**Kick-off: small writing desk**

People who write at home in small rooms need a proper desk that suits the teak furniture they own. We will make a writing desk with a raised shelf, a drawer and a lidded compartment, 300 a year.

**Room and reach**
- Closed, it is at most 1,100 mm wide, 700 deep and 1,030 high, to stand below a window sill.
- Writing surface: 720 to 760 mm high, at least 350 mm of it flat from front to back.
- Knee space: 620 mm high, 750 mm wide.
- Drawer and compartment each take A3 sheets flat, stacked 60 mm deep.
- Books 240 mm tall and 170 mm deep stand behind the writing surface.

**Loads**
- 50 kg on the writing surface, spread over all of it or over its left or right half; sag 3 mm at most.
- 10 kg on the shelf, 10 kg of books, 5 kg in the drawer.
- 150 N at any foot, in any horizontal direction.

**Use**
- The drawer opens at least 220 mm with a pull of 30 N at most when loaded, and survives a 150 N jerk at its end. Nothing on the front may catch clothes.
- The lid lifts with 15 N at most. Open, it stays up against a 100 N push at its front edge.
- A pen must cross any join in the surface: step 0.5 mm at most, gap 2 mm at most.
- Edges of the writing surface are rounded at least 1.5 mm.

**Delivery and surroundings**
- At most 30 kg. It goes up narrow stairs, so no single load may stand over 680 mm high; hand tools must put it together again.
- Heated rooms, dry in winter and damp in summer.

We are a furniture works with saws, moulders, CNC routers, lathes, presses, steam bending, upholstery and a finishing shop. Suppliers offer timber, boards, veneers, glass, castings, metalwork and fittings.

The designer's answer:

## What the loads come to

- **Top:** 500 N on one half.
- **Foot:** 150 N, 20 mm above the floor, on a leg about 620 mm long: 150 × 0.6 = 90 Nm at its top.
- **Open lid:** 100 N about 0.39 m from the hinge: 39 Nm.
- **Open drawer:** 5 kg plus about 2.3 kg of drawer, hanging forward over its front support.

## Fitting paper, books and knees together

| Question | Chosen | Alternative | Why it loses |
|---|---|---|---|
| Storage | drawer and compartment side by side under the top | pedestal beside the knees | A3 endwise needs 297 + 60 of drawer sides, play and walls; with 750 for knees and a 22 mm far side that is 1,129 wide, over 1,100 |
| Books | well sunk behind the top | standing level with the top | 759 + 240 + 18 shelf = 1,017 at the least, 73 mm taller for the same books |
| Wide panels | teak-veneered plywood | solid teak | 378 mm moves about 3 mm for 4% moisture (0.2% per 1%), while dowels hold it to the side |
| Drawer guide | wood with PTFE slip strips | 12.7 mm metal slides | 469 − 25 − 18 leaves 426 mm for 420 mm paper, too tight to lift sheets out |
| Holding the lid | folding stay | leaning it on the shelf | its weight holds with about 22 N × 54 mm = 1.2 Nm against 39 Nm |

The case lies between 621 and 759 mm. L-shaped sides rise at the rear to 944 and carry the shelf and back. The well is 212 mm from front to back, and its floor uses the same bottom frame as the drawer.

**Knees and paper share the height.** With the underside at 600 and the top at 745 the drawer would be 69 mm high inside, but the knees would lack 20 mm. Raising the underside alone to 620 would leave 49 mm, too little for the paper. So the underside lies at 621 and the top at 759, each 1 mm inside its limit, which leaves 69 − 21 + 14 = 62 mm. The longer legs strain their bolts 4% more.

## A drawer with nothing to catch on

The front leans back 7°, 34 mm thick below and 22 above. The front rail is scooped 29 mm deep, and a recess 16 mm deep lies behind the drawer front. Together they leave a finger gap of up to 24 mm behind its lower edge.

The drawer slides on the front rail and two runners. The fixed top stops it tipping. Its sides end in 18 mm horns that pass through notches in the cross wall, so 120 mm is still held at the full travel of 254 mm. There 72 N acts 87 mm ahead of the rail's edge:

- up at the horns: 72 × 87 / 120 = 52 N
- bare wood, waxed, friction 0.15: (72 + 2 × 52) × 0.15 = 26 N
- bare wood, dry, friction 0.4: 70 N
- on PTFE, friction 0.12 expected: (72 + 2 × 52) × 0.12 = 21 N

Without horns the waxed pull would be about 29 N. Wax wears off, so PTFE slip strips 2.5 mm thick are let into the lower edges of the drawer's sides and the tops of its horns. Glue doesn't hold on PTFE, so they are screwed on, with the heads sunk 0.3 mm. They stand out 0.5 mm, and the sides are 1 mm lower to make room. Their friction on the wood may be 30 / (72 + 2 × 52) = 0.17 at most, which is to be tested. A block under the drawer back meets the front rail at full travel, and unscrews from below.

## A lid that lies level and stays up

The shut lid rests on a ledge at the left and on the front of the divider's capping. Further back it clears the wood by 1 mm, so the hinges cannot bind. It weighs about 2.3 kg, so its front edge lifts with half of that, 11 N, and needs no counterbalance.

Two butt hinges sit on the rear faces of lid and cross wall. The 250 mm stay is straight at 96°, then its knee drops past straight against a lug. A closing push of 100 N presses the stay with 39 Nm / 0.088 m = 440 N. Even with the stay straight, the lid clears the shelf by 24.6 mm.

## Legs that come off for the stairs

The base is 621 mm high and the case 323, so they travel apart. Two M6 bolts per leg come down through the case into cross dowels. Side stretchers and upper rails join the legs in pairs; one long stretcher joins the rear legs, clear of the feet.

A leg pushed sideways turns about its edge, 36 mm from the far bolt: 90 Nm / 0.036 m = 2.5 kN, or 125 MPa in the bolt and 7 MPa under its 22 mm washer.

## What each piece is made of

At 300 a year, jigs and router programs pay; special tooling does not.

| Pieces | Material | Process | What it asks of the shape |
|---|---|---|---|
| Sides | 22 mm veneered plywood | routed and bored in one set-up | holes and rebate on one face |
| Top, lid, shelf, cross wall | 18 mm veneered plywood | sawn, bored; all but the lid also grooved, rebated or notched | stock thickness |
| Divider | 18 mm plywood | sawn, bored | stock thickness |
| Back, floors, drawer bottom | 6 mm plywood | sawn; floors and drawer bottom drilled | plain rectangles |
| Side lipping | teak, five veneers | steamed, glued onto the edge, trimmed there | rounded corners |
| Other lippings, lips | solid teak | planed or moulded, crosscut; lid lip drilled, left end of the lid's front lipping rounded | one section along the length |
| Front and end veneers | 0.6 mm teak | sawn in packs | flat faces |
| Fronts | beech under teak veneer | crosscut from bevelled strip, routed or bored | one wedge section |
| Rails, runners, capping, ledge, stop | beech | crosscut, bored or routed | grain along the length |
| Drawer sides and back | beech | sawn; sides grooved, recessed for the slip strips and bored, back bored | 4.5 mm left behind grooves |
| Legs | stained beech | tapered, rounded, bored | flat tapers |
| Stretchers, upper rails | stained beech | moulded, crosscut, bored | ends cut to the legs' faces |

**Bought:** two 50 mm brass butt hinges, the stay, four PTFE slip strips, 45 short and 20 long dowels, eight M6 × 90 bolts with washers and cross dowels, and 26 wood screws.

## Building it so every bolt can be reached

1. Glue lippings and veneers to their panels.
2. Glue the bottom frame; add divider, fixed front, cross wall, floors and fixed top.
3. Lay the right side flat, stand this middle part and the shelf on it, and press on the left side.
4. Glue the two leg pairs and join them with the long stretcher.
5. Bolt the case down through the compartment, drawer opening and well. In the drawer opening a bolt, 96 mm long with its head, stands upright with 2 mm to spare.
6. Fit lid and stay, then glue in the back.
7. Glue the drawer, screw on its slip strips, slide it in and screw on its stop.

To take the base off later, the stop's two screws come out first, so that the drawer can be removed.

## Check against the brief

| Target | Verdict |
|---|---|
| Closed size | Met: 1,000 × 620 × 944; the open lid reaches about 1,135 |
| Writing surface | Met: 759 high, 384 flat |
| Knee space | Met: 621 high, 848 wide |
| A3, 60 mm deep | Met: drawer 449 × 313 × 62; compartment 313 deep behind the bolts' washers, 92 high and 444 wide beside the stay |
| Books | Room met: 207 deep past the hinges, 259 high over the bolt heads. But only about 167 mm is open between the surface's rear lip and the shelf, so a 170 mm deep book must be turned broadside to go in or out. This stays open: either the shelf goes higher, for which the 1,030 leaves room, or the buyer agrees to the turning. The open lid leans over the well and leaves about 175 mm; a case 20 mm shallower would leave 155, and deeper books would have to come out before the lid locks open |
| 50 kg on the top | To be tested. A half bends 5 × 500 × 469³ / (384 × 6,000 × 191,000) = 0.6 mm; the lid adds its 1 mm of clearance, and the front rail's sag under the divider has yet to be worked out and added |
| Shelf, books | To be tested; the bare shelf panel sags about 2.7 mm under 100 N, before the back stiffens it |
| 150 N at a foot | To be tested; the wood under the washers is the weak spot. If it crushes, one steel plate under both bolt heads must replace each pair of washers. A push from front to back, which loads the side stretchers' dowels, is still to be calculated |
| Drawer travel, clean front | Met: 254 mm; the front stays behind the noses of the sides |
| Drawer pull | To be tested: 21 N if the slip strips' friction is 0.12 as expected; above 0.17 it would pass 30 N |
| Drawer jerk | To be tested; about 260 N in each stop screw |
| Lid | Lift met, 11 N; 100 N push to be tested |
| Join | Gap met, 1.25 mm; step nominally zero, to be tested |
| Rounded edges | Met at the front and at the lid's left end, 2 mm; that end has a 3 mm solid teak lipping, as rounding would cut through 0.6 mm veneer. **Missed at the centre seam**, which is veneered. There, 1.5 mm rounds would open 1.25 + 2 × 1.5 = 4.25 mm at the surface, over the pen's 2 mm: will the buyer take it unrounded? |
| Mass | Met: 21.4 dm³ plywood × 0.65 + 13.4 dm³ beech × 0.72 + about 1 kg = 25 kg |
| Delivery | Met: loads 621 and 323 high; hex key and screwdriver |
| Teak match, damp and dry air | To be tested on stained samples, and through a winter and a damp summer, when the drawer's sides swell by about 1 mm into 1.5 mm of headroom |
| 300 a year | Not shown: batches and jigs suit it, but the hours per desk must be set against the works' capacity |

## The seam and the shelf wait for the buyer

The model that follows has no rounding at the centre seam, and 170 mm deep books must be turned to pass below its shelf. Both hold up its release until the buyer answers.

design.py (build123d, millimetres) builds the pieces and their assembly, and ends with product, the parts list, where each made piece names the folder of its shop programs.

FILE: design.py
"""Teak writing desk with a raised shelf, a drawer on the right and a lidded compartment on the left."""
from math import acos, atan2, cos, degrees, radians, sqrt, tan

from build123d import *


# Case: x runs from the centre line, y from the nose of the sides, z from the floor
WIDTH, DEPTH, HEIGHT = 1000, 620, 944
UNDER, TOP = 621, 759  # underside of the case, writing surface
SIDE_T, BOARD, PLY, VENEER = 22, 18, 6, 0.6  # stock sheets
INNER = WIDTH / 2 - SIDE_T
DECK = TOP - BOARD  # underside of top and lid
DRAWER_PLAY, LID_PLAY = 1, 0.75  # at each side of the drawer, between lid and side
SPARE = 0.5  # at loose edges of panels, and under the tips of screws
EDGE_R, CORNER_R = 2, 6  # outer edges; routed inside corners
GROOVE_W, GROOVE_D, HOUSED = PLY + SPARE, 5.5, 5  # grooves, and how far a panel or tongue enters
BACK_Y, REBATE = DEPTH - PLY, 11  # the back lies in rebates of sides and shelf

# Sides
CHIN_Y, KNEE_Y, BROW_Y, ARM_Z = 14, 384, 456, 769  # corners of the outline
BAND_T, BAND_R = 3, 16  # laminated lipping and the radius of its centre line

# Top halves and shelf
TOP_Y, WELL_Y = 8, 402  # front and rear edge
HALF_L = INNER - 1
LIPPING_T, LIP_RISE, LIP_R = 8, 4, 3
TOP_W = WELL_Y - TOP_Y - 2 * LIPPING_T
SHELF_Y, SHELF_Z = 468, 934
SHELF_W = DEPTH - SHELF_Y - LIPPING_T

# Bottom frame: the front rail is undercut, so that it bears the open drawer far forward
RAIL_Y, RAIL_T = 27, 22
RAIL_W, RUNNER_W, UNDERCUT = 80, 64, 8
SILL, FRAME_Z = UNDER + RAIL_T, UNDER + RAIL_T / 2
RUNNER_Y = RAIL_Y + RAIL_W
RUNNER_L = BACK_Y - RAIL_W - RUNNER_Y
RUNNER_X, MID_Y = INNER - RUNNER_W / 2, RUNNER_Y + RUNNER_L / 2
SCOOP_FROM, SCOOP_TO = 24, 416  # finger scoops in the front rail
SCOOP_D = 29
RAIL_SECTION = [(UNDERCUT, 0), (RAIL_W, 0), (RAIL_W, RAIL_T), (0, RAIL_T)]

# Inside the case
DIVIDER_Y, WALL_H = RAIL_Y + BAND_T, DECK - SILL
WALL_Y = WELL_Y - BOARD  # front face of the cross wall
LEDGE, LEDGE_Y, LEDGE_L, CAPPING_T = 22, 72, 42, 6  # ledge and the divider's capping carry the front of the lid
RELIEF = 1  # further back the shut lid lies clear of the wood, so that its hinges don't bind
RELIEF_Y, STEP_H = LEDGE_Y + LEDGE_L, WALL_H - RELIEF - BAND_T

# Fronts: veneered wedges whose faces lean back, so that the lower edge stands out for the fingers
FRONT_Y, FRONT_LEAN = 14, 7
FRONT_T = 34  # at the lower edge
BOX_Y = FRONT_Y + FRONT_T
BAY_W, BAY_X = INNER - BOARD / 2, (INNER + BOARD / 2) / 2
GRIP_L, GRIP_H, GRIP_D, GRIP_R = 240, 14, 16, 8  # finger recess behind the drawer front

# Drawer: its sides end in horns, which pass through the cross wall and bear under the top when it is open
HEAD_ROOM = 1.5  # over the horns' slip strips, and more over both fronts: the beech swells by about 1 across its grain
SLIP_L, HORN_SLIP_L, SLIP_T, SLIP_RISE = 330, 36, 2.5, 0.5  # PTFE strips let into the drawer's sides and horns, and how far they stand out
SLIP_SINK, SLIP_SCREW_YS, HORN_SCREW_YS = 0.3, (20, 160, 300), (9, 22)  # depth of their screw heads; screws from the front, and from the horn's end
DRAWER_W, DRAWER_H, DRAWER_Z = BAY_W - 2 * DRAWER_PLAY, WALL_H - HEAD_ROOM - 2 * SLIP_RISE, SILL + SLIP_RISE
DRAWER_T, DADO_D, FIT = 9, 4.5, 0.1  # sides, their grooves, room for glue
BOX_L = WALL_Y - BOX_Y
HORN_L, HORN_H, NOTCH_W, NOTCH_H = BOARD, 20, 15, 30
NOTCH_XS = [BAY_X + s * (DRAWER_W - DRAWER_T) / 2 for s in (-1, 1)]
STEP_X = NOTCH_XS[0] - NOTCH_W / 2
TONGUE, STUB = 6, 11  # tongue of the front, and the side's end ahead of it
END_T, END_Y, END_DROP = 15, BOX_L - 15, 10  # drawer back
END_L = DRAWER_W - 2 * (DRAWER_T - DADO_D)
FLOOR_Z, BOTTOM_SCREW_X = 666, 110  # middle of the drawer bottom, its screws
STOP_L, STOP_H, STOP_SCREW_X = 100, 32, 22  # block under the drawer back
STOP_Z = FLOOR_Z - PLY / 2 - STOP_H
TRAVEL = BOX_Y + END_Y - END_T / 2 - RUNNER_Y  # until the block meets the front rail
FRONT_SECTION = [(-FRONT_T, 0), (0, 0), (0, DRAWER_H), (DRAWER_H * tan(radians(FRONT_LEAN)) - FRONT_T, DRAWER_H)]

# Base: front legs are upright outside, rear legs inside
LEG_X, FRONT_LEG_Y, REAR_LEG_Y = 448, 56, 598
LEG_W, LEG_T, FOOT, BASE_R = 48, 36, 20, 3
TAPER = (LEG_T - FOOT) / 2 / UNDER  # slope of a leg's front and rear face
STRETCHER_T, STRETCHER_H, STRETCHER_Z = 20, 32, 393
LONG_Z = 238  # long stretcher
UPPER_T, UPPER_H = 28, 44  # upper side rails
UPPER_Z = UNDER - UPPER_H / 2
BASE_Y = (FRONT_LEG_Y + REAR_LEG_Y) / 2

# Each leg is drawn up to the case by two M6 bolts in cross dowels
BOLT_D, BOLT_L, BOLT_HOLE, BOLT_DEPTH = 6, 90, 7, 72
BOLT_X, BOLT_Y = 12, 4  # from the middle of the leg
NUT_D, NUT_L, NUT_Z = 10, 20, 569
WASHER_D, WASHER_T = 22, 2  # DIN 440
SINK_W, SINK_R, SINK = 23, 10, 3  # under the drawer the washers lie in a pocket
SINK_L, SINK_AT = 2 * BOLT_X + SINK_W, (LEG_X, FRONT_LEG_Y + BOLT_Y - RAIL_Y)

# Dowels and wood screws
DOWEL_D, DOWEL_L, LONG_DOWEL_L, GLUE_ROOM = 8, 30, 50, 1
DEEP, SHALLOW, IN_LEG = 15, 12, 23  # a dowel's depth in a thick piece, in the face of a board and in a leg
TOP_PEG_YS, SHELF_PEG_YS, WALL_PEG_ZS = (50, 200, 350), (495, 585), (663, 699)
FRONT_PEG_YS, REAR_PEG_YS, RUNNER_PEG = (46, 76), (560, 580), 110
FITTING_SCREW, LID_SCREW, BOTTOM_SCREW, STOP_SCREW = (3, 16), (3, 25), (3, 20), (4, 60)
PILOT, CLEARANCE = {3: 2.1, 4: 2.8}, {3: 3.3, 4: 4.5}

# Butt hinges, 50 x 40, screwed flat to the rear faces of lid and cross wall
HINGE_L, LEAF_W, LEAF_T, KNUCKLE, HINGE_PIN = 50, 20, 1.5, 5, 2.5
HINGE_XS, HINGE_PITCH, HINGE_SCREW_Z = (-390, -88), 30, 11
HINGE = Vector(0, WELL_Y + KNUCKLE / 2, DECK - RELIEF / 2)
OPEN = 96

# Folding stay, 250: it pivots on the left side and under the lid, is straight at OPEN and locks beyond straight
STAY_ARM, STAY_W, STAY_T, STAY_PIN, STAY_GAP = 125, 10, 3, 4, 0.2
STAY_PITCH, BRACKET_W, PAST_CENTRE = 30, 16, 6
STAY_HEAD, STAY_Z = Vector(0, 250, 729), 694
RAISED_HEAD = HINGE + (STAY_HEAD - HINGE).rotate(Axis.X, -OPEN)
STAY_FOOT = Vector(0, RAISED_HEAD.Y - sqrt((2 * STAY_ARM) ** 2 - (RAISED_HEAD.Z - STAY_Z) ** 2), STAY_Z)
LOWER_X = -INNER + LEAF_T + STAY_GAP
UPPER_X, BRACKET_X = LOWER_X + STAY_T + STAY_GAP, LOWER_X + 2 * (STAY_T + STAY_GAP)
FOLDED, RAISED = STAY_HEAD - STAY_FOOT, RAISED_HEAD - STAY_FOOT
FOLD = degrees(acos(FOLDED.length / 2 / STAY_ARM))
LOWER_ANGLE = degrees(atan2(FOLDED.Z, FOLDED.Y)) + FOLD
STAY_SWING, KNEE_SWING = LOWER_ANGLE - degrees(atan2(RAISED.Z, RAISED.Y)) + PAST_CENTRE / 2, 2 * FOLD + PAST_CENTRE
STAY_KNEE = STAY_FOOT + Vector(0, STAY_ARM, 0).rotate(Axis.X, LOWER_ANGLE)

X, Y, Z = Vector(1, 0, 0), Vector(0, 1, 0), Vector(0, 0, 1)
ON_BASE, FROM_FRONT = (Align.CENTER, Align.CENTER, Align.MIN), (Align.CENTER, Align.MIN, Align.MIN)


def leg_thickness(z):
    return FOOT + 2 * TAPER * z


# Places of the pieces that are bored for dowels, screws or bolts
AT = {
    "Left side-1": Pos(-INNER, 0, UNDER),
    "Right side-1": Pos(INNER, 0, UNDER),
    "Shelf-1": Pos(0, DEPTH - SHELF_W, SHELF_Z - BOARD),
    "Top-1": Pos(INNER - HALF_L / 2, TOP_Y + LIPPING_T, DECK),
    "Lid-1": Pos(LID_PLAY - INNER + HALF_L / 2, TOP_Y + LIPPING_T, DECK),
    "Cross wall-1": Pos(0, WALL_Y, SILL),
    "Divider-1": Pos(0, DIVIDER_Y, SILL),
    "Fixed front-1": Pos(-BAY_X, BOX_Y, SILL),
    "Ledge-1": Pos(LEDGE / 2 - INNER, LEDGE_Y, DECK - LEDGE),
    "Front rail-1": Pos(0, RAIL_Y, UNDER),
    "Rear rail-1": Pos(0, BACK_Y - RAIL_W, UNDER),
    "Compartment floor-1": Pos(-BAY_X, BOX_Y + SPARE, SILL),
    "Well floor-1": Pos(0, WELL_Y + SPARE, SILL),
    "Side runner-1": Pos(RUNNER_X, MID_Y, UNDER),
    "Centre runner-1": Pos(0, MID_Y, UNDER),
    "Front left leg-1": Pos(-LEG_X, FRONT_LEG_Y, 0),
    "Front right leg-1": Pos(LEG_X, FRONT_LEG_Y, 0),
    "Rear left leg-1": Pos(-LEG_X, REAR_LEG_Y, 0),
    "Rear right leg-1": Pos(LEG_X, REAR_LEG_Y, 0),
    "Upper rail-1": Location((-LEG_X, BASE_Y, UPPER_Z), 90),
    "Side stretcher-1": Location((-LEG_X, BASE_Y, STRETCHER_Z), 90),
    "Long stretcher-1": Pos(0, REAR_LEG_Y, LONG_Z),
    "Drawer back-1": Pos(BAY_X, BOX_Y + END_Y, FLOOR_Z + PLY / 2),
    "Left drawer side-1": Pos(BAY_X - DRAWER_W / 2 + DRAWER_T, BOX_Y, DRAWER_Z),
    "Right drawer side-1": Pos(BAY_X + DRAWER_W / 2 - DRAWER_T, BOX_Y, DRAWER_Z),
}

# Dowel joints: first piece, second piece, way into the second, depth in the first, places
JOINTS = [
    ("Right side-1", "Top-1", -X, DEEP, [(INNER, y, DECK + BOARD / 2) for y in TOP_PEG_YS]),
    ("Left side-1", "Fixed front-1", X, DEEP, [(-INNER, BOX_Y - BOARD / 2, z) for z in WALL_PEG_ZS]),
    ("Divider-1", "Fixed front-1", -X, SHALLOW, [(-BOARD / 2, BOX_Y - BOARD / 2, z) for z in WALL_PEG_ZS]),
    ("Cross wall-1", "Divider-1", -Y, SHALLOW, [(0, WALL_Y, z) for z in WALL_PEG_ZS]),
    ("Front rail-1", "Divider-1", Z, DEEP, [(0, RAIL_Y + RAIL_W / 2, SILL)]),
    ("Centre runner-1", "Divider-1", Z, DEEP, [(0, MID_Y, SILL)]),
    ("Ledge-1", "Left side-1", -X, DEEP, [(-INNER, LEDGE_Y + y, DECK - LEDGE / 2) for y in (LEDGE_L / 4, 3 * LEDGE_L / 4)]),
]
for runner, x in (("Side runner-1", RUNNER_X), ("Side runner-2", -RUNNER_X), ("Centre runner-1", 0)):
    for rail, way, y in (("Front rail-1", Y, RUNNER_Y), ("Rear rail-1", -Y, BACK_Y - RAIL_W)):
        JOINTS.append((rail, runner, way, DEEP, [(x + dx, y, FRAME_Z) for dx in (-RUNNER_W / 4, RUNNER_W / 4)]))
for hand, s, runner in (("left", -1, "Side runner-2"), ("right", 1, "Side runner-1")):
    for piece, ys, zs in (("Shelf-1", SHELF_PEG_YS, [SHELF_Z - BOARD / 2]),
                          ("Cross wall-1", [WALL_Y + BOARD / 2], WALL_PEG_ZS),
                          ("Front rail-1", FRONT_PEG_YS, [FRAME_Z]),
                          ("Rear rail-1", REAR_PEG_YS, [FRAME_Z]),
                          (runner, (MID_Y - RUNNER_PEG, MID_Y + RUNNER_PEG), [FRAME_Z])):
        JOINTS.append((f"{hand.title()} side-1", piece, -s * X, DEEP, [(s * INNER, y, z) for y in ys for z in zs]))
DOWELS = [(first, second, depth, Plane(p, z_dir=way)) for first, second, way, depth, places in JOINTS for p in places]

# Base: two long dowels in each end of a rail; the bolts' washer seats and cross dowels, and the holes for them
LONG_DOWELS, BOLTS, NUTS, BOLT_HOLES = [], [], [], []
for n, hand, s in ((1, "left", -1), (2, "right", 1)):
    for dz in (-STRETCHER_H / 4, STRETCHER_H / 4):
        seat = Plane((s * (LEG_X - LEG_W / 2), REAR_LEG_Y, LONG_Z + dz), z_dir=-s * X)
        LONG_DOWELS.append((f"Rear {hand} leg-1", "Long stretcher-1", IN_LEG, seat))
    for end, y, inward, floor in (("Front", FRONT_LEG_Y, 1, "Compartment floor-1" if s < 0 else None), ("Rear", REAR_LEG_Y, -1, "Well floor-1")):
        post = f"{end} {hand} leg-1"
        for rail, z, height in (("Upper rail", UPPER_Z, UPPER_H), ("Side stretcher", STRETCHER_Z, STRETCHER_H)):
            for level in (z - height / 4, z + height / 4):
                seat = Plane((s * LEG_X, y + inward * leg_thickness(level) / 2, level), z_dir=inward * Y)
                LONG_DOWELS.append((post, f"{rail}-{n}", IN_LEG, seat))
        for x in (s * LEG_X - BOLT_X, s * LEG_X + BOLT_X):
            sill, to_face = Plane((x, y + inward * BOLT_Y, SILL)), leg_thickness(NUT_Z) / 2 - BOLT_Y
            nut = Plane(sill.origin - (SILL - NUT_Z) * Z, x_dir=X, z_dir=inward * Y)
            BOLTS.append(sill.offset(PLY if floor else -SINK))
            NUTS.append(nut)
            BOLT_HOLES += [(floor, sill.offset(PLY), BOLT_HOLE, 2 * PLY),
                           (f"{end} rail-1", sill, BOLT_HOLE, RAIL_T + SPARE),
                           (post, nut.offset(to_face), NUT_D, to_face + NUT_L / 2),
                           (post, sill.offset(-RAIL_T), BOLT_HOLE, BOLT_DEPTH)]

# Screws: the piece that takes the thread, size, how much of it lies in what it holds, the head's seat
LEAF_XS = [x + dx for x in HINGE_XS for dx in (-HINGE_PITCH / 2, HINGE_PITCH / 2)]
STAY_SEATS = (-STAY_PITCH / 2, STAY_PITCH / 2)
DRAWER_SIDES = list(zip(("Left drawer side-1", "Right drawer side-1"), NOTCH_XS))
SCREWS = [
    *[("Cross wall-1", FITTING_SCREW, LEAF_T, Plane((x, WELL_Y + LEAF_T, HINGE.Z - HINGE_SCREW_Z), z_dir=Y)) for x in LEAF_XS],
    *[("Lid-1", LID_SCREW, LEAF_T + LIPPING_T, Plane((x, WELL_Y + LEAF_T, HINGE.Z + HINGE_SCREW_Z), z_dir=Y)) for x in LEAF_XS],
    *[("Lid-1", FITTING_SCREW, LEAF_T, Plane((BRACKET_X + BRACKET_W / 2, STAY_HEAD.Y + dy, DECK - LEAF_T), z_dir=-Z)) for dy in STAY_SEATS],
    *[("Left side-1", FITTING_SCREW, LEAF_T, Plane((LEAF_T - INNER, STAY_FOOT.Y, STAY_Z + dz), z_dir=X)) for dz in STAY_SEATS],
    *[("Drawer back-1", BOTTOM_SCREW, PLY, Plane((BAY_X + s * BOTTOM_SCREW_X, BOX_Y + END_Y, FLOOR_Z - PLY / 2), z_dir=-Z)) for s in (-1, 1)],
    *[("Drawer back-1", STOP_SCREW, PLY + STOP_H, Plane((BAY_X + s * STOP_SCREW_X, BOX_Y + END_Y, STOP_Z), z_dir=-Z)) for s in (-1, 1)],
    *[(piece, FITTING_SCREW, SLIP_T - SLIP_SINK, Plane((x, BOX_Y + y, SILL + SLIP_SINK), z_dir=-Z))
      for piece, x in DRAWER_SIDES for y in SLIP_SCREW_YS],
    *[(piece, FITTING_SCREW, SLIP_T - SLIP_SINK, Plane((x, WALL_Y + HORN_L - y, DRAWER_Z + DRAWER_H + SLIP_RISE - SLIP_SINK), z_dir=Z))
      for piece, x in DRAWER_SIDES for y in HORN_SCREW_YS],
]
LIP_HOLES = [(x - AT["Lid-1"].position.X, LIPPING_T, HINGE.Z + HINGE_SCREW_Z - DECK) for x in LEAF_XS]


def borings(copy):
    """Dowel, pilot and bolt holes of a piece, in its own frame: place, diameter, depth."""
    holes = [(seat, d, depth) for piece, seat, d, depth in BOLT_HOLES if piece == copy]
    for dowels, length in ((DOWELS, DOWEL_L), (LONG_DOWELS, LONG_DOWEL_L)):
        holes += [(seat, DOWEL_D, depth + GLUE_ROOM) for first, _, depth, seat in dowels if first == copy]
        holes += [(-seat, DOWEL_D, length - depth + GLUE_ROOM) for _, second, depth, seat in dowels if second == copy]
    holes += [(seat.offset(-grip), PILOT[d], length - grip + SPARE) for piece, (d, length), grip, seat in SCREWS if piece == copy]
    return [(AT[copy].inverse() * seat.location, d, depth) for seat, d, depth in holes]


def bore(part, copy):
    """The piece with its dowel, pilot and bolt holes."""
    with BuildPart() as bored:
        add(part)
        for place, d, depth in borings(copy):
            with Locations(place):
                Hole(d / 2, depth)
    return bored.part


def board(length, width, height, align=FROM_FRONT):
    with BuildPart() as part:
        Box(length, width, height, align=align)
    return part.part


def bevelled(section, length):
    """A strip along x."""
    with BuildPart() as part:
        with BuildSketch(Plane.YZ):
            Polygon(*section, align=None)
        extrude(amount=length / 2, both=True)
    return part.part


def side_edge():
    """Glue line of a side's lipping, from the chin over nose, knee and brow to the rear."""
    arm, crest = ARM_Z - BAND_T - UNDER, HEIGHT - BAND_T - UNDER
    corners = (CHIN_Y, 0), (BAND_T, arm), (KNEE_Y, arm), (BROW_Y, crest), (DEPTH, crest)
    with BuildLine() as edge:
        FilletPolyline(*corners, radius=[BAND_R + s * BAND_T / 2 for s in (-1, 1, -1)])
    return edge.wire()


def side(hand):
    edge = side_edge()
    with BuildPart() as part:
        with BuildSketch(Plane.YZ):
            with BuildLine():
                add(edge)
                Polyline(edge @ 1, (DEPTH, 0), edge @ 0)
            make_face()
        extrude(amount=SIDE_T, dir=hand * X)
        with BuildSketch(Plane.YZ):  # rebate for the back
            SlotCenterPoint((DEPTH, 0), (DEPTH, SHELF_Z - BOARD + REBATE - UNDER), 2 * PLY)
        extrude(amount=REBATE, dir=hand * X, mode=Mode.SUBTRACT)
    return part.part


def make_left_side():
    return bore(side(-1), "Left side-1")


def make_right_side():
    return bore(side(1), "Right side-1")


def make_side_lipping():
    edge = side_edge()
    with BuildPart() as part:
        with BuildSketch(Plane(edge @ 0, x_dir=Z, z_dir=edge % 0)) as section:
            Rectangle(SIDE_T, BAND_T, align=(Align.CENTER, Align.MAX))
            fillet(section.vertices().group_by(Axis.Y)[0], EDGE_R)
        sweep(path=edge)
    return part.part


def lipping(length):
    with BuildPart() as part:
        Box(length, LIPPING_T, BOARD, align=(Align.CENTER, Align.MAX, Align.MIN))
        fillet(part.edges().filter_by(Axis.X).group_by(Axis.Y)[0], EDGE_R)
    return part.part


def make_top_lipping():
    return lipping(HALF_L)


def make_lid_lipping():
    """Rounded at its left end too, in line with the lid's end lipping."""
    with BuildPart() as part:
        Box(HALF_L, LIPPING_T, BOARD, align=(Align.CENTER, Align.MAX, Align.MIN))
        end = part.edges().filter_by(Axis.Y).group_by(Axis.X)[0].sort_by(Axis.Z)[-1]
        fillet([*part.edges().filter_by(Axis.X).group_by(Axis.Y)[0], end], EDGE_R)
    return part.part


def make_shelf_lipping():
    return lipping(2 * INNER)


def make_lip():
    with BuildPart() as part:
        Box(HALF_L, LIPPING_T, BOARD + LIP_RISE, align=FROM_FRONT)
        fillet(part.edges().filter_by(Axis.X), LIP_R)
    return part.part


def make_lid_lip():
    with BuildPart() as part:
        add(make_lip())
        with Locations([Plane(at, z_dir=Y) for at in LIP_HOLES]):  # for the hinge screws
            Hole(CLEARANCE[LID_SCREW[0]] / 2)
    return part.part


def make_end_veneer():
    return board(VENEER, TOP_W, BOARD)


def make_end_lipping():  # at the lid's left end
    with BuildPart() as part:
        Box(BAND_T, TOP_W, BOARD, align=FROM_FRONT)
        fillet(part.edges().filter_by(Axis.Y).group_by(Axis.X)[0].sort_by(Axis.Z)[-1], EDGE_R)
    return part.part

def make_top():
    with BuildPart() as part:
        with Locations((VENEER / 2, 0, 0)):
            Box(HALF_L - VENEER, TOP_W, BOARD, align=FROM_FRONT)
        with Locations((0, WALL_Y + TONGUE / 2 - TOP_Y - LIPPING_T, 0)):  # for the cross wall's tongue
            Box(HALF_L, TONGUE + 2 * FIT, 2 * GROOVE_D, mode=Mode.SUBTRACT)
    return bore(part.part, "Top-1")


def make_lid():
    with BuildPart() as part:
        with Locations(((BAND_T - VENEER) / 2, 0, 0)):
            Box(HALF_L - BAND_T - VENEER, TOP_W, BOARD, align=FROM_FRONT)
    return bore(part.part, "Lid-1")


def make_shelf():
    with BuildPart() as part:
        Box(2 * INNER, SHELF_W, BOARD, align=FROM_FRONT)
        with Locations((0, SHELF_W - PLY, 0)):  # rebate for the back
            Box(2 * INNER, PLY, REBATE, align=FROM_FRONT, mode=Mode.SUBTRACT)
    return bore(part.part, "Shelf-1")


def make_back():
    return board(2 * (INNER + REBATE - SPARE), PLY, SHELF_Z - BOARD + REBATE - UNDER - 2 * SPARE)


def make_well_floor():
    return bore(board(2 * (INNER - SPARE), BACK_Y - WELL_Y - 2 * SPARE, PLY), "Well floor-1")


def make_compartment_floor():
    return bore(board(BAY_W - 2 * SPARE, BOX_L - 2 * SPARE, PLY), "Compartment floor-1")


def make_cross_wall():
    """Stepped down under the lid, tongued into the top and notched for the drawer's horns."""
    with BuildPart() as part:
        Box(2 * INNER, BOARD, WALL_H, align=FROM_FRONT)
        Box(2 * INNER, TONGUE, WALL_H + HOUSED, align=FROM_FRONT)
        with BuildSketch(Plane.XZ):
            with Locations((NOTCH_XS[0], STEP_H)):
                Rectangle(WIDTH, NOTCH_H, align=(Align.MAX, Align.MIN))
            with Locations([(x, WALL_H) for x in NOTCH_XS]):
                RectangleRounded(NOTCH_W, 2 * NOTCH_H, CORNER_R)
        extrude(amount=-BOARD, mode=Mode.SUBTRACT)
    return bore(part.part, "Cross wall-1")


def make_wall_lipping():
    return board(INNER + STEP_X, BOARD, BAND_T)


def make_divider():
    return bore(board(BOARD, WALL_Y - DIVIDER_Y, WALL_H - CAPPING_T), "Divider-1")


def make_divider_capping():
    length, x = WALL_Y - DIVIDER_Y, INNER - HALF_L - CORNER_R
    with BuildPart() as part:
        Box(BOARD, length, CAPPING_T, align=FROM_FRONT)
        with BuildSketch(Plane.XY.offset(CAPPING_T)):
            SlotCenterPoint((x, length), (x, RELIEF_Y - DIVIDER_Y), 2 * CORNER_R)
        extrude(amount=-RELIEF, mode=Mode.SUBTRACT)
    return part.part


def make_divider_lipping():
    return board(BOARD, BAND_T, WALL_H)


def make_ledge():
    return bore(board(LEDGE, LEDGE_L, LEDGE), "Ledge-1")

def make_drawer_stop():
    d = STOP_SCREW[0]
    with BuildPart() as part:
        Box(STOP_L, END_T, STOP_H, align=ON_BASE)
        with Locations([Location((s * STOP_SCREW_X, 0, 0), (180, 0, 0)) for s in (-1, 1)]):
            CounterSinkHole(CLEARANCE[d] / 2, d, counter_sink_angle=90)
    return part.part


def make_front_rail():
    with BuildPart() as part:
        add(bevelled(RAIL_SECTION, 2 * INNER))
        with BuildSketch():
            with BuildLine():
                SagittaArc((SCOOP_FROM, 0), (SCOOP_TO, 0), SCOOP_D)
                Line((SCOOP_TO, 0), (SCOOP_FROM, 0))
            make_face()
            mirror(about=Plane.YZ)
        extrude(amount=RAIL_T, dir=Z, mode=Mode.SUBTRACT)
        with BuildSketch(Plane.XY.offset(RAIL_T)), Locations(SINK_AT):
            RectangleRounded(SINK_L, SINK_W, SINK_R)
        extrude(amount=-SINK, mode=Mode.SUBTRACT)
    return bore(part.part, "Front rail-1")


def make_rear_rail():
    return bore(board(2 * INNER, RAIL_W, RAIL_T), "Rear rail-1")


def make_side_runner():
    return bore(board(RUNNER_W, RUNNER_L, RAIL_T, ON_BASE), "Side runner-1")


def make_centre_runner():
    return bore(board(RUNNER_W, RUNNER_L, RAIL_T, ON_BASE), "Centre runner-1")


def make_fixed_front():
    return bore(bevelled(FRONT_SECTION, BAY_W), "Fixed front-1")


def front_veneer(length):
    return board(length, VENEER, DRAWER_H / cos(radians(FRONT_LEAN)), (Align.CENTER, Align.MAX, Align.MIN))


def make_fixed_front_veneer():
    return front_veneer(BAY_W)


def make_drawer_veneer():
    return front_veneer(DRAWER_W)


def make_drawer_front():
    with BuildPart() as part:
        add(bevelled(FRONT_SECTION, DRAWER_W))
        with Locations((0, 0, FLOOR_Z - DRAWER_Z)):
            Box(DRAWER_W, 2 * GROOVE_D, GROOVE_W, mode=Mode.SUBTRACT)
        with BuildSketch():  # tongue and rebate at each end
            with Locations((DRAWER_W / 2, 0)):
                Rectangle(DRAWER_T - DADO_D, TONGUE, align=Align.MAX)
            with Locations((DRAWER_W / 2, -TONGUE)):
                Rectangle(DRAWER_T, STUB, align=Align.MAX)
            mirror(about=Plane.YZ)
        extrude(amount=DRAWER_H, dir=Z, mode=Mode.SUBTRACT)
        with BuildSketch(Plane.XZ):
            RectangleRounded(GRIP_L, 2 * GRIP_H, GRIP_R)
        extrude(amount=GRIP_D, mode=Mode.SUBTRACT)
    return part.part


def drawer_side(hand):
    """The inner face lies at x = 0, the front's inner face at y = 0."""
    with BuildPart() as part:
        with Locations((hand * DRAWER_T / 2, -TONGUE - STUB, 0)):
            Box(DRAWER_T, STUB + TONGUE + BOX_L + HORN_L, DRAWER_H, align=FROM_FRONT)
        with BuildSketch(Plane.YZ), Locations((BOX_L + HORN_L, 0)):
            RectangleRounded(2 * HORN_L, 2 * (DRAWER_H - HORN_H), CORNER_R)
        extrude(amount=DRAWER_T, both=True, mode=Mode.SUBTRACT)
        for y, width in ((-TONGUE / 2, TONGUE), (END_Y, END_T)):
            with Locations((0, y, 0)):
                Box(2 * DADO_D, width + 2 * FIT, DRAWER_H, align=ON_BASE, mode=Mode.SUBTRACT)
        with Locations((0, BOX_L / 2, FLOOR_Z - DRAWER_Z)):
            Box(2 * DADO_D, BOX_L, GROOVE_W, mode=Mode.SUBTRACT)
        for y, length, z in ((0, SLIP_L, 0), (BOX_L + HORN_L - HORN_SLIP_L, HORN_SLIP_L, DRAWER_H)):  # for the slip strips
            with Locations((0, y, z)):
                Box(2 * DRAWER_T, length, 2 * (SLIP_T - SLIP_RISE), align=(Align.CENTER, Align.MIN, Align.CENTER), mode=Mode.SUBTRACT)
    return part.part


def make_left_drawer_side():
    return bore(drawer_side(-1), "Left drawer side-1")


def make_right_drawer_side():
    return bore(drawer_side(1), "Right drawer side-1")


def glide(length, screw_ys):
    """A slip strip, which rubs on its face at z = 0."""
    d = FITTING_SCREW[0]
    with BuildPart() as part:
        Box(DRAWER_T, length, SLIP_T, align=FROM_FRONT)
        with Locations([Location((0, y, 0), (180, 0, 0)) for y in screw_ys]):
            CounterSinkHole(CLEARANCE[d] / 2, d + SLIP_SINK, counter_sink_angle=90)
    return part.part


def make_slip_strip():
    return glide(SLIP_L, SLIP_SCREW_YS)


def make_horn_strip():
    return glide(HORN_SLIP_L, HORN_SCREW_YS)


def make_drawer_back():
    return bore(board(END_L, END_T, DECK - END_DROP - FLOOR_Z - PLY / 2, ON_BASE), "Drawer back-1")


def make_drawer_bottom():
    d = BOTTOM_SCREW[0]
    with BuildPart() as part:
        Box(END_L - 2 * SPARE, HOUSED + END_Y + END_T / 2, PLY, align=FROM_FRONT)
        with Locations([Location((s * BOTTOM_SCREW_X, HOUSED + END_Y, 0), (180, 0, 0)) for s in (-1, 1)]):
            CounterSinkHole(CLEARANCE[d] / 2, d, counter_sink_angle=90)
        with Locations([(s * STOP_SCREW_X, HOUSED + END_Y, PLY) for s in (-1, 1)]):
            Hole(CLEARANCE[STOP_SCREW[0]] / 2)
    return part.part


def leg(upright):
    """upright: the side, in x, that has no taper."""
    with BuildPart() as part:
        with BuildSketch(), Locations((upright * (LEG_W - FOOT) / 2, 0)):
            Rectangle(FOOT, FOOT)
        with BuildSketch(Plane.XY.offset(UNDER)):
            Rectangle(LEG_W, LEG_T)
        loft(ruled=True)
        fillet(part.edges().sort_by(SortBy.LENGTH)[-4:], BASE_R)
    return part.part


def make_front_left_leg():
    return bore(leg(-1), "Front left leg-1")


def make_front_right_leg():
    return bore(leg(1), "Front right leg-1")


def make_rear_left_leg():
    return bore(leg(1), "Rear left leg-1")


def make_rear_right_leg():
    return bore(leg(-1), "Rear right leg-1")


def base_rail(length, thickness, height, slope):
    """A rail along x, whose ends slope with the legs."""
    with BuildPart() as part:
        with BuildSketch(Plane.YZ):
            RectangleRounded(thickness, height, BASE_R)
        extrude(amount=length / 2 + slope * height, both=True)
        for s in (-1, 1):
            split(bisect_by=Plane((s * length / 2, 0, 0), z_dir=(s, 0, slope)), keep=Keep.BOTTOM)
    return part.part


def leg_gap(z):
    return REAR_LEG_Y - FRONT_LEG_Y - leg_thickness(z)


def make_side_stretcher():
    return bore(base_rail(leg_gap(STRETCHER_Z), STRETCHER_T, STRETCHER_H, TAPER), "Side stretcher-1")


def make_long_stretcher():
    return bore(base_rail(2 * LEG_X - LEG_W, STRETCHER_T, STRETCHER_H, 0), "Long stretcher-1")


def make_upper_rail():
    return bore(base_rail(leg_gap(UPPER_Z), UPPER_T, UPPER_H, TAPER), "Upper rail-1")


def make_dowel(length):
    with BuildPart() as part:
        Cylinder((DOWEL_D - 0.05) / 2, length, align=ON_BASE)
        chamfer(part.edges().filter_by(GeomType.CIRCLE), 0.5)
    return part.part


def make_leg_bolt():  # ISO 4762
    with BuildPart() as part:
        Cylinder(5, BOLT_D, align=ON_BASE)
        Cylinder(BOLT_D / 2, BOLT_L, align=(Align.CENTER, Align.CENTER, Align.MAX))
        with BuildSketch(Plane.XY.offset(BOLT_D)):
            RegularPolygon(2.5, 6, major_radius=False)
        extrude(amount=-3.3, mode=Mode.SUBTRACT)
    return part.part


def make_washer():
    with BuildPart() as part:
        Cylinder(WASHER_D / 2, WASHER_T, align=ON_BASE)
        Hole(1.1 * BOLT_D / 2)
    return part.part


def make_cross_dowel():
    with BuildPart() as part:
        Cylinder((NUT_D - FIT) / 2, NUT_L)
        Cylinder(BOLT_D / 2, NUT_D, rotation=(90, 0, 0), mode=Mode.SUBTRACT)
        with Locations((0, 0, NUT_L / 2)):  # a screwdriver turns it into line
            Box(1.2, NUT_D, 3, mode=Mode.SUBTRACT)
    return part.part


def make_screw(d, length):
    with BuildPart() as part:
        with BuildSketch(Plane.XZ):
            Polygon((0, 0), (0, -length), (d / 30, -length), (d / 2, 1.2 * d - length), (d / 2, -d / 2), (d, 0), align=None)
        revolve(axis=Axis.Z)
    return part.part


def hinge_leaf(way, knuckles):
    """Half of a butt hinge, opened flat about its pin; way: -1 for the lower leaf, 1 for the upper."""
    d, step = FITTING_SCREW[0], HINGE_L / 5
    with BuildPart() as part:
        with Locations((0, (LEAF_T - KNUCKLE) / 2, way * LEAF_W / 2)):
            Box(HINGE_L, LEAF_T, LEAF_W)
        with Locations([(k * step, 0, 0) for k in range(-2, 3) if k not in knuckles]):
            Box(step + FIT, KNUCKLE, KNUCKLE + 2 * FIT, mode=Mode.SUBTRACT)
        with Locations([(k * step, 0, 0) for k in knuckles]):
            Cylinder(KNUCKLE / 2, step - FIT, rotation=(0, 90, 0))
        with Locations(Plane((0, LEAF_T - KNUCKLE / 2, way * HINGE_SCREW_Z), x_dir=X, z_dir=Y)):
            with GridLocations(HINGE_PITCH, 0, 2, 1):
                CounterSinkHole(CLEARANCE[d] / 2, d, counter_sink_angle=90)
    return part.part


def make_wall_leaf():  # with the pin riveted in
    with BuildPart() as part:
        add(hinge_leaf(-1, (-2, 0, 2)))
        Cylinder(HINGE_PIN / 2, HINGE_L, rotation=(0, 90, 0))
    return part.part


def make_lid_leaf():
    with BuildPart() as part:
        add(hinge_leaf(1, (-1, 1)))
        Cylinder((HINGE_PIN + FIT) / 2, HINGE_L, rotation=(0, 90, 0), mode=Mode.SUBTRACT)
    return part.part


def stay_rivet():
    """A pivot of the stay: it stands on z = 0 and holds one arm."""
    with BuildPart() as part:
        Cylinder(STAY_PIN / 2, STAY_T + 2 * STAY_GAP, align=ON_BASE)
        with Locations((0, 0, STAY_T + 2 * STAY_GAP)):
            Cylinder(0.8 * STAY_PIN, 1, align=ON_BASE)
    return part.part


def make_stay_plate():
    d = FITTING_SCREW[0]
    with BuildPart() as part:
        with BuildSketch():
            SlotCenterToCenter(STAY_PITCH, STAY_W + 2)
        extrude(amount=LEAF_T)
        with Locations([(x, 0, LEAF_T) for x in STAY_SEATS]):
            CounterSinkHole(CLEARANCE[d] / 2, d, counter_sink_angle=90)
        with Locations((0, 0, LEAF_T)):
            add(stay_rivet())
    return part.part


def make_stay_lower_arm():
    with BuildPart() as part:
        with BuildSketch():
            SlotCenterPoint((STAY_ARM / 2, 0), (0, 0), STAY_W)
            Circle((STAY_PIN + FIT) / 2, mode=Mode.SUBTRACT)
        extrude(amount=STAY_T)
        with Locations(Location((STAY_ARM, 0, 0), PAST_CENTRE)):  # the lug stops the knee beyond straight
            with Locations((STAY_W, STAY_T / 2, 0)):
                Box(2 * STAY_W, STAY_W + STAY_T, STAY_T, align=ON_BASE)
            with Locations((1.5 * STAY_W, STAY_W / 2, 0)):
                Box(STAY_W, STAY_T, 2 * STAY_T + STAY_GAP, align=FROM_FRONT)
        with Locations((STAY_ARM, 0, STAY_T)):
            add(stay_rivet())
    return part.part


def make_stay_upper_arm():
    with BuildPart() as part:
        with BuildSketch():
            SlotCenterPoint((STAY_ARM / 2, 0), (0, 0), STAY_W)
            with Locations((0, 0), (STAY_ARM, 0)):
                Circle((STAY_PIN + FIT) / 2, mode=Mode.SUBTRACT)
        extrude(amount=STAY_T)
    return part.part


def make_stay_bracket():
    d, drop = FITTING_SCREW[0], DECK - STAY_HEAD.Z
    with BuildPart() as part:
        with BuildSketch():
            Circle(STAY_W / 2)
            Polygon((STAY_W / 2, 0), (STAY_PITCH / 2, drop), (-STAY_PITCH / 2, drop), (-STAY_W / 2, 0), align=None)
        extrude(amount=LEAF_T)
        with Locations((0, drop - LEAF_T, 0)):
            Box(STAY_PITCH + STAY_W, LEAF_T, BRACKET_W, align=FROM_FRONT)
        with Locations([Location((x, drop - LEAF_T, BRACKET_W / 2), (90, 0, 0)) for x in STAY_SEATS]):
            CounterSinkHole(CLEARANCE[d] / 2, d, counter_sink_angle=90)
        add(stay_rivet(), rotation=(180, 0, 0))
    return part.part


if __name__ == "__main__":
    def on_side(x, pivot, angle=0):
        """Lays a flat piece in the plane of the sides."""
        return Plane.YZ.offset(x).location * Location((pivot.Y, pivot.Z, 0), angle)

    band, end_veneer, runner = make_side_lipping(), make_end_veneer(), make_side_runner()
    slip_strip, horn_strip = make_slip_strip(), make_horn_strip()
    upper_rail, stretcher, wall_leaf, lid_leaf = make_upper_rail(), make_side_stretcher(), make_wall_leaf(), make_lid_leaf()
    dowel, long_dowel, bolt, washer, cross_dowel = make_dowel(DOWEL_L), make_dowel(LONG_DOWEL_L), make_leg_bolt(), make_washer(), make_cross_dowel()
    screw = {size: make_screw(*size) for size in (FITTING_SCREW, LID_SCREW, BOTTOM_SCREW, STOP_SCREW)}
    top, lid = AT["Top-1"], AT["Lid-1"]
    assembly = Compound(children=[
        AT["Left side-1"] * make_left_side(),  # Left side-1
        AT["Right side-1"] * make_right_side(),  # Right side-1
        *[on_side(s * (INNER + SIDE_T / 2), UNDER * Z) * band for s in (-1, 1)],  # Side lipping
        AT["Shelf-1"] * make_shelf(),  # Shelf-1
        AT["Shelf-1"] * make_shelf_lipping(),  # Shelf lipping-1
        Pos(0, BACK_Y, UNDER + SPARE) * make_back(),  # Back-1
        top * make_top(),  # Top-1
        lid * make_lid(),  # Lid-1
        top * make_top_lipping(),  # Top lipping-1
        lid * make_lid_lipping(),  # Lid lipping-1
        lid * Pos((BAND_T - HALF_L) / 2, 0, 0) * make_end_lipping(),  # End lipping-1
        *[half * Pos(s * (HALF_L - VENEER) / 2, 0, 0) * end_veneer for half, s in ((top, -1), (lid, 1))],  # End veneer
        top * Pos(0, TOP_W, 0) * make_lip(),  # Lip-1
        lid * Pos(0, TOP_W, 0) * make_lid_lip(),  # Lid lip-1
        AT["Cross wall-1"] * make_cross_wall(),  # Cross wall-1
        Pos((STEP_X - INNER) / 2, WALL_Y, SILL + STEP_H) * make_wall_lipping(),  # Wall lipping-1
        AT["Divider-1"] * make_divider(),  # Divider-1
        Pos(0, DIVIDER_Y, DECK - CAPPING_T) * make_divider_capping(),  # Divider capping-1
        Pos(0, RAIL_Y, SILL) * make_divider_lipping(),  # Divider lipping-1
        AT["Fixed front-1"] * make_fixed_front(),  # Fixed front-1
        Location((-BAY_X, FRONT_Y, SILL), (-FRONT_LEAN, 0, 0)) * make_fixed_front_veneer(),  # Fixed front veneer-1
        AT["Ledge-1"] * make_ledge(),  # Ledge-1
        AT["Compartment floor-1"] * make_compartment_floor(),  # Compartment floor-1
        AT["Well floor-1"] * make_well_floor(),  # Well floor-1
        AT["Front rail-1"] * make_front_rail(),  # Front rail-1
        AT["Rear rail-1"] * make_rear_rail(),  # Rear rail-1
        AT["Side runner-1"] * runner,  # Side runner-1
        Location((-RUNNER_X, MID_Y, UNDER), 180) * runner,  # Side runner-2
        AT["Centre runner-1"] * make_centre_runner(),  # Centre runner-1
        Pos(BAY_X, BOX_Y, DRAWER_Z) * make_drawer_front(),  # Drawer front-1
        Location((BAY_X, FRONT_Y, DRAWER_Z), (-FRONT_LEAN, 0, 0)) * make_drawer_veneer(),  # Drawer veneer-1
        AT["Left drawer side-1"] * make_left_drawer_side(),  # Left drawer side-1
        AT["Right drawer side-1"] * make_right_drawer_side(),  # Right drawer side-1
        *[Pos(x, BOX_Y, SILL) * slip_strip for x in NOTCH_XS],  # Slip strip
        *[Location((x, WALL_Y + HORN_L, DRAWER_Z + DRAWER_H + SLIP_RISE), (180, 0, 0)) * horn_strip for x in NOTCH_XS],  # Horn strip
        AT["Drawer back-1"] * make_drawer_back(),  # Drawer back-1
        Pos(BAY_X, BOX_Y - HOUSED, FLOOR_Z - PLY / 2) * make_drawer_bottom(),  # Drawer bottom-1
        Pos(BAY_X, BOX_Y + END_Y, STOP_Z) * make_drawer_stop(),  # Drawer stop-1
        AT["Front left leg-1"] * make_front_left_leg(),  # Front left leg-1
        AT["Front right leg-1"] * make_front_right_leg(),  # Front right leg-1
        AT["Rear left leg-1"] * make_rear_left_leg(),  # Rear left leg-1
        AT["Rear right leg-1"] * make_rear_right_leg(),  # Rear right leg-1
        *[Pos(x, 0, 0) * AT["Upper rail-1"] * upper_rail for x in (0, 2 * LEG_X)],  # Upper rail
        *[Pos(x, 0, 0) * AT["Side stretcher-1"] * stretcher for x in (0, 2 * LEG_X)],  # Side stretcher
        AT["Long stretcher-1"] * make_long_stretcher(),  # Long stretcher-1
        *[Pos(HINGE + x * X) * wall_leaf for x in HINGE_XS],  # Wall leaf
        *[Pos(HINGE + x * X) * lid_leaf for x in HINGE_XS],  # Lid leaf
        on_side(-INNER, STAY_FOOT, 90) * make_stay_plate(),  # Stay plate-1
        on_side(LOWER_X, STAY_FOOT, LOWER_ANGLE) * make_stay_lower_arm(),  # Stay lower arm-1

        on_side(UPPER_X, STAY_KNEE, LOWER_ANGLE - 2 * FOLD) * make_stay_upper_arm(),  # Stay upper arm-1
        on_side(BRACKET_X, STAY_HEAD) * make_stay_bracket(),  # Stay bracket-1
        *[seat.offset(-depth).location * dowel for _, _, depth, seat in DOWELS],  # Dowel
        *[seat.offset(-depth).location * long_dowel for _, _, depth, seat in LONG_DOWELS],  # Long dowel
        *[seat.location * washer for seat in BOLTS],  # Washer
        *[seat.offset(WASHER_T).location * bolt for seat in BOLTS],  # Leg bolt
        *[nut.location * cross_dowel for nut in NUTS],  # Cross dowel
        *[seat.location * screw[size] for _, size, _, seat in SCREWS if size == FITTING_SCREW],  # Fitting screw
        *[seat.location * screw[size] for _, size, _, seat in SCREWS if size == LID_SCREW],  # Lid screw
        *[seat.location * screw[size] for _, size, _, seat in SCREWS if size == BOTTOM_SCREW],  # Bottom screw
        *[seat.location * screw[size] for _, size, _, seat in SCREWS if size == STOP_SCREW],  # Stop screw
    ])

    def made(material, finish, *names):
        return {name: {"folder": name.lower().replace(" ", "_"), "material": material, "finish": finish} for name in names}

    def fitting(unit, *names):
        return {name: {"bought": unit, "material": "brass C260", "finish": "brass"} for name in names}

    def numbered(name, *numbers):
        return [f"{name}-{n}" for n in numbers]

    pegs = {f"{name}-{n}": peg[:2] for name, kind in (("Dowel", DOWELS), ("Long dowel", LONG_DOWELS)) for n, peg in enumerate(kind, 1)}

    def dowels(firsts, seconds=""):
        """The dowels between pieces whose names hold these words."""
        return [copy for copy, (first, second) in pegs.items() if firsts in first and seconds in second]

    def put(copies, way=Z, travel=40):
        return {"put": [copies] if isinstance(copies, str) else copies, "from": way, "travel": travel}

    def group(name, first, *steps):
        return {"group": name, "steps": [{"put": [first]}, *steps]}

    # Across their grain the solid rails and the fixed front are glued at their dowels only
    glued = {
        "Left side-1": ["Side lipping-1", "Back-1", "Shelf-1", "Side runner-2", "Ledge-1", "Cross wall-1"],
        "Right side-1": ["Side lipping-2", "Back-1", "Shelf-1", "Side runner-1", "Top-1", "Cross wall-1"],
        "Shelf-1": ["Shelf lipping-1", "Back-1"],
        "Top-1": ["Top lipping-1", "End veneer-1", "Lip-1", "Divider capping-1", "Cross wall-1"],
        "Lid-1": ["Lid lipping-1", "End lipping-1", "End veneer-2", "Lid lip-1"],
        "Divider-1": ["Divider lipping-1", "Divider capping-1", "Centre runner-1"],
        "Rear rail-1": ["Back-1"],
        "Compartment floor-1": ["Side runner-2", "Centre runner-1"],
        "Well floor-1": ["Side runner-1", "Side runner-2", "Centre runner-1"],
        "Cross wall-1": ["Wall lipping-1", "Side runner-1", "Side runner-2", "Centre runner-1"],
        "Fixed front-1": ["Fixed front veneer-1"],
        "Drawer front-1": ["Drawer veneer-1", "Left drawer side-1", "Right drawer side-1"],
        "Drawer back-1": ["Left drawer side-1", "Right drawer side-1"],

    }
    stay = ["Stay plate-1", "Stay lower arm-1", "Stay upper arm-1", "Stay bracket-1"]
    bottom_screws, stop_screws = numbered("Bottom screw", 1, 2), numbered("Stop screw", 1, 2)
    slips, slip_screws = numbered("Slip strip", 1, 2), numbered("Fitting screw", *range(9, 15))
    horn_slips, horn_screws = numbered("Horn strip", 1, 2), numbered("Fitting screw", *range(15, 19))
    lid_screws, bracket_screws = numbered("Lid screw", 1, 2, 3, 4), numbered("Fitting screw", 5, 6)

    product = {
        "name": "Teak writing desk",
        "yearly": 300,

        "pieces": {
            # Plywood of teak finish is bought veneered. Beech of teak finish is stained under its varnish
            **made("plywood", "teak", "Left side", "Right side", "Shelf", "Back", "Top", "Lid", "Divider", "Cross wall", "Well floor"),
            **made("plywood", "beech", "Compartment floor", "Drawer bottom"),
            **made("teak", "teak", "Side lipping", "Shelf lipping", "Top lipping", "Lid lipping", "End lipping", "Divider lipping", "Wall lipping", "Lip", "Lid lip",
                   "End veneer", "Fixed front veneer", "Drawer veneer"),
            **made("beech", "teak", "Fixed front", "Drawer front", "Front rail", "Rear rail", "Upper rail", "Divider capping",
                   "Front left leg", "Front right leg", "Rear left leg", "Rear right leg", "Side stretcher", "Long stretcher"),
            **made("beech", "beech", "Side runner", "Centre runner", "Ledge", "Drawer stop", "Left drawer side", "Right drawer side", "Drawer back"),
            **fitting("butt hinge 50 x 40", "Wall leaf", "Lid leaf"),
            # A spring detent inside the knee keeps it against its lug; it is not drawn
            **fitting("folding lid stay 250, over-centre knee with detent", "Stay plate", "Stay lower arm", "Stay upper arm", "Stay bracket"),
            "Dowel": {"bought": "fluted beech dowel 8 x 30", "material": "beech", "finish": "beech"},  # drawn without flutes
            "Long dowel": {"bought": "fluted beech dowel 8 x 50", "material": "beech", "finish": "beech"},
            "Leg bolt": {"bought": "ISO4762 M6x90"},
            "Washer": {"bought": "timber washer DIN 440, 6.6 x 22 x 2", "material": "mild steel S235", "finish": "zinc steel"},
            "Cross dowel": {"bought": "cross dowel nut M6, 10 x 20", "material": "free-cutting steel 11SMnPb30", "finish": "zinc steel",
                            "threads": [{"male": False, "d": BOLT_D, "pitch": 1, "from": -NUT_D / 2 * Y, "to": NUT_D / 2 * Y}]},
            "Fitting screw": {"bought": "WOOD 3x16", "finish": "brass"},
            "Lid screw": {"bought": "WOOD 3x25", "finish": "brass"},
            "Bottom screw": {"bought": "WOOD 3x20"},
            "Stop screw": {"bought": "WOOD 4x60"},
            # Brown PTFE, shown in the colour of beech
            "Slip strip": {"bought": "PTFE strip 330 x 9 x 2.5, drilled and countersunk", "material": "PTFE", "finish": "beech"},
            "Horn strip": {"bought": "PTFE strip 36 x 9 x 2.5, drilled and countersunk", "material": "PTFE", "finish": "beech"},
        },
        "bodies": {
            "case": ["Left side-1"],
            "drawer": ["Drawer front-1", *glued["Drawer front-1"], *slips, *slip_screws, *horn_slips, *horn_screws, "Drawer back-1", "Drawer bottom-1", "Drawer stop-1", *bottom_screws, *stop_screws],
            "lid": ["Lid-1", *glued["Lid-1"], "Lid leaf-1", "Lid leaf-2", "Stay bracket-1", *lid_screws, *bracket_screws],
            "lower arm": ["Stay lower arm-1"],
            "upper arm": ["Stay upper arm-1"],
        },
        "joins": [[piece, other, "glue"] for piece, others in {**glued, **pegs}.items() for other in others],
        "joints": [
            {"name": "drawer", "type": "slide", "on": "case", "moves": "drawer", "at": [BAY_X, BOX_Y, SILL], "axis": -Y, "range": [0, TRAVEL]},
            {"name": "lid", "type": "hinge", "on": "case", "moves": "lid", "at": HINGE - BAY_X * X, "axis": -X, "range": [0, OPEN],
             "holds_by": ["Stay upper arm-1", "Stay lower arm-1"]},  # a push on the lid presses the knee against its lug; a finger breaks it
            {"name": "stay", "type": "hinge", "on": "case", "moves": "lower arm", "at": STAY_FOOT + LOWER_X * X, "axis": X,
             "range": [-STAY_SWING, 0]},
            {"name": "knee", "type": "hinge", "on": "lower arm", "moves": "upper arm", "at": STAY_KNEE + UPPER_X * X, "axis": X,
             "range": [0, KNEE_SWING]},
        ],
        "loops": [{"between": ["upper arm", "lid"], "at": STAY_HEAD + BRACKET_X * X, "axis": X}],
        "stops": [
            {"joint": "drawer", "at": 0, "between": ["Left drawer side-1", "Cross wall-1"]},
            {"joint": "drawer", "at": 0, "between": ["Right drawer side-1", "Cross wall-1"]},
            {"joint": "drawer", "at": TRAVEL, "between": ["Drawer stop-1", "Front rail-1"]},
            {"joint": "lid", "at": 0, "between": ["Lid-1", "Ledge-1"]},
            {"joint": "knee", "at": KNEE_SWING, "between": ["Stay upper arm-1", "Stay lower arm-1"]},
        ],
        "order": [
            group("top", "Top-1", put("End veneer-1", -X), put("Top lipping-1", -Y), put("Lip-1", Y)),
            group("shelf", "Shelf-1", put("Shelf lipping-1", -Y)),
            group("left side", "Left side-1", put("Side lipping-1", Z - Y), put(dowels("Ledge"), X), put("Ledge-1", X)),
            group("fixed front", "Fixed front-1", put("Fixed front veneer-1", -Y)),
            group("walls", "Divider-1", put("Divider capping-1"), put("Divider lipping-1", -Y), put(dowels("Divider"), -X),
                  put("@fixed front", -X), put(dowels("Cross wall"), Y), put("Cross wall-1", Y), put("Wall lipping-1")),
            group("middle", "Front rail-1",
                  put(dowels("Front rail", "runner"), Y), put(["Side runner-1", "Side runner-2", "Centre runner-1"], Y),
                  put(dowels("Rear rail", "runner"), Y), put("Rear rail-1", Y),
                  put(dowels("Front rail", "Divider") + dowels("Centre runner")), put("@walls"),
                  put(["Compartment floor-1", "Well floor-1"], Z, WALL_H + 20), put("@top")),
            # Once the middle has set, it and the shelf are stood on the right side, which lies flat in the clamp
            group("case", "Right side-1", put("Side lipping-2", Z - Y), put(dowels("Right side"), -X), put("@middle", -X), put("@shelf", -X),
                  put(dowels("Left side"), -X), put("@left side", -X, 60)),
            *[group(f"{hand} legs", f"Front {hand} leg-1", put(dowels(f"Front {hand} leg"), Y), put([f"Upper rail-{n}", f"Side stretcher-{n}"], Y),
                    put(dowels(f"Rear {hand} leg", "Upper") + dowels(f"Rear {hand} leg", "Side"), Y), put(f"Rear {hand} leg-1", Y))
              for n, hand in ((1, "left"), (2, "right"))],
            put("@left legs"), put(dowels("left leg", "Long"), X), put("Long stretcher-1", X), put(dowels("right leg", "Long"), X), put("@right legs", X),
            put(numbered("Cross dowel", 1, 2, 5, 6), Y), put(numbered("Cross dowel", 3, 4, 7, 8), -Y), put("@case"),
            *[{"put": numbered(name, *numbers), "path": [(BOLT_L + WASHER_T) * Z, 150 * way]}  # through lid opening, drawer opening and well
              for numbers, way in (((1, 2), Z), ((5, 6), -Y), ((3, 4, 7, 8), Y)) for name in ("Washer", "Leg bolt")],
            group("lid", "Lid-1", put("End lipping-1", -X), put("End veneer-2", X), put("Lid lipping-1", -Y), put("Lid lip-1", Y),
                  put(numbered("Lid leaf", 1, 2) + numbered("Wall leaf", 1, 2), Y), put(lid_screws, Y), put(stay, -Z), put(bracket_screws, -Z)),
            put("@lid", Z, 100), put(numbered("Fitting screw", 1, 2, 3, 4), Y),
            put(numbered("Fitting screw", 7, 8), X),  # driven while the lid is held open
            put("Back-1", Y),
            group("drawer", "Drawer front-1", put("Drawer veneer-1", -Y), put("Left drawer side-1", -X), put("Drawer back-1", X),
                  put("Right drawer side-1", X), put("Drawer bottom-1", Y, WELL_Y), put(bottom_screws, -Z),
                  put(slips, -Z), put(slip_screws, -Z), put(horn_slips), put(horn_screws)),
            put("@drawer", -Y, WELL_Y), put("Drawer stop-1", -Z), put(stop_screws, -Z, 80),
        ],
        "show": [
            {"move": {"drawer": TRAVEL}, "seconds": 1.5},
            {"move": {"knee": KNEE_SWING}, "seconds": 1.8},
            {"move": {"knee": 0}, "seconds": 1.5},
            {"move": {"drawer": 0}, "seconds": 1.2},
        ],
        "carries": [
            {"on": ["Top-1", "Lid-1"], "newtons": 500},
            {"on": ["Shelf-1"], "newtons": 100},
            {"on": ["Well floor-1"], "newtons": 100},
            {"on": ["Compartment floor-1"], "newtons": 50},
            {"on": ["Drawer bottom-1"], "newtons": 50},
        ],
        "spec": {"size": [WIDTH, DEPTH, HEIGHT], "loads": [
            {"on": "Top-1", "newtons": 500, "way": -Z, "at": [BAY_X, WELL_Y / 2, TOP]},
            {"on": "Right side-1", "newtons": 200, "way": -X, "at": [WIDTH / 2, MID_Y, DECK]},
            {"on": "Front right leg-1", "newtons": 150, "way": -X, "at": [LEG_X + LEG_W / 2, FRONT_LEG_Y, FOOT]},
            {"joint": "lid", "newtons": 100},
            {"joint": "drawer", "newtons": 150},
        ]},
    }
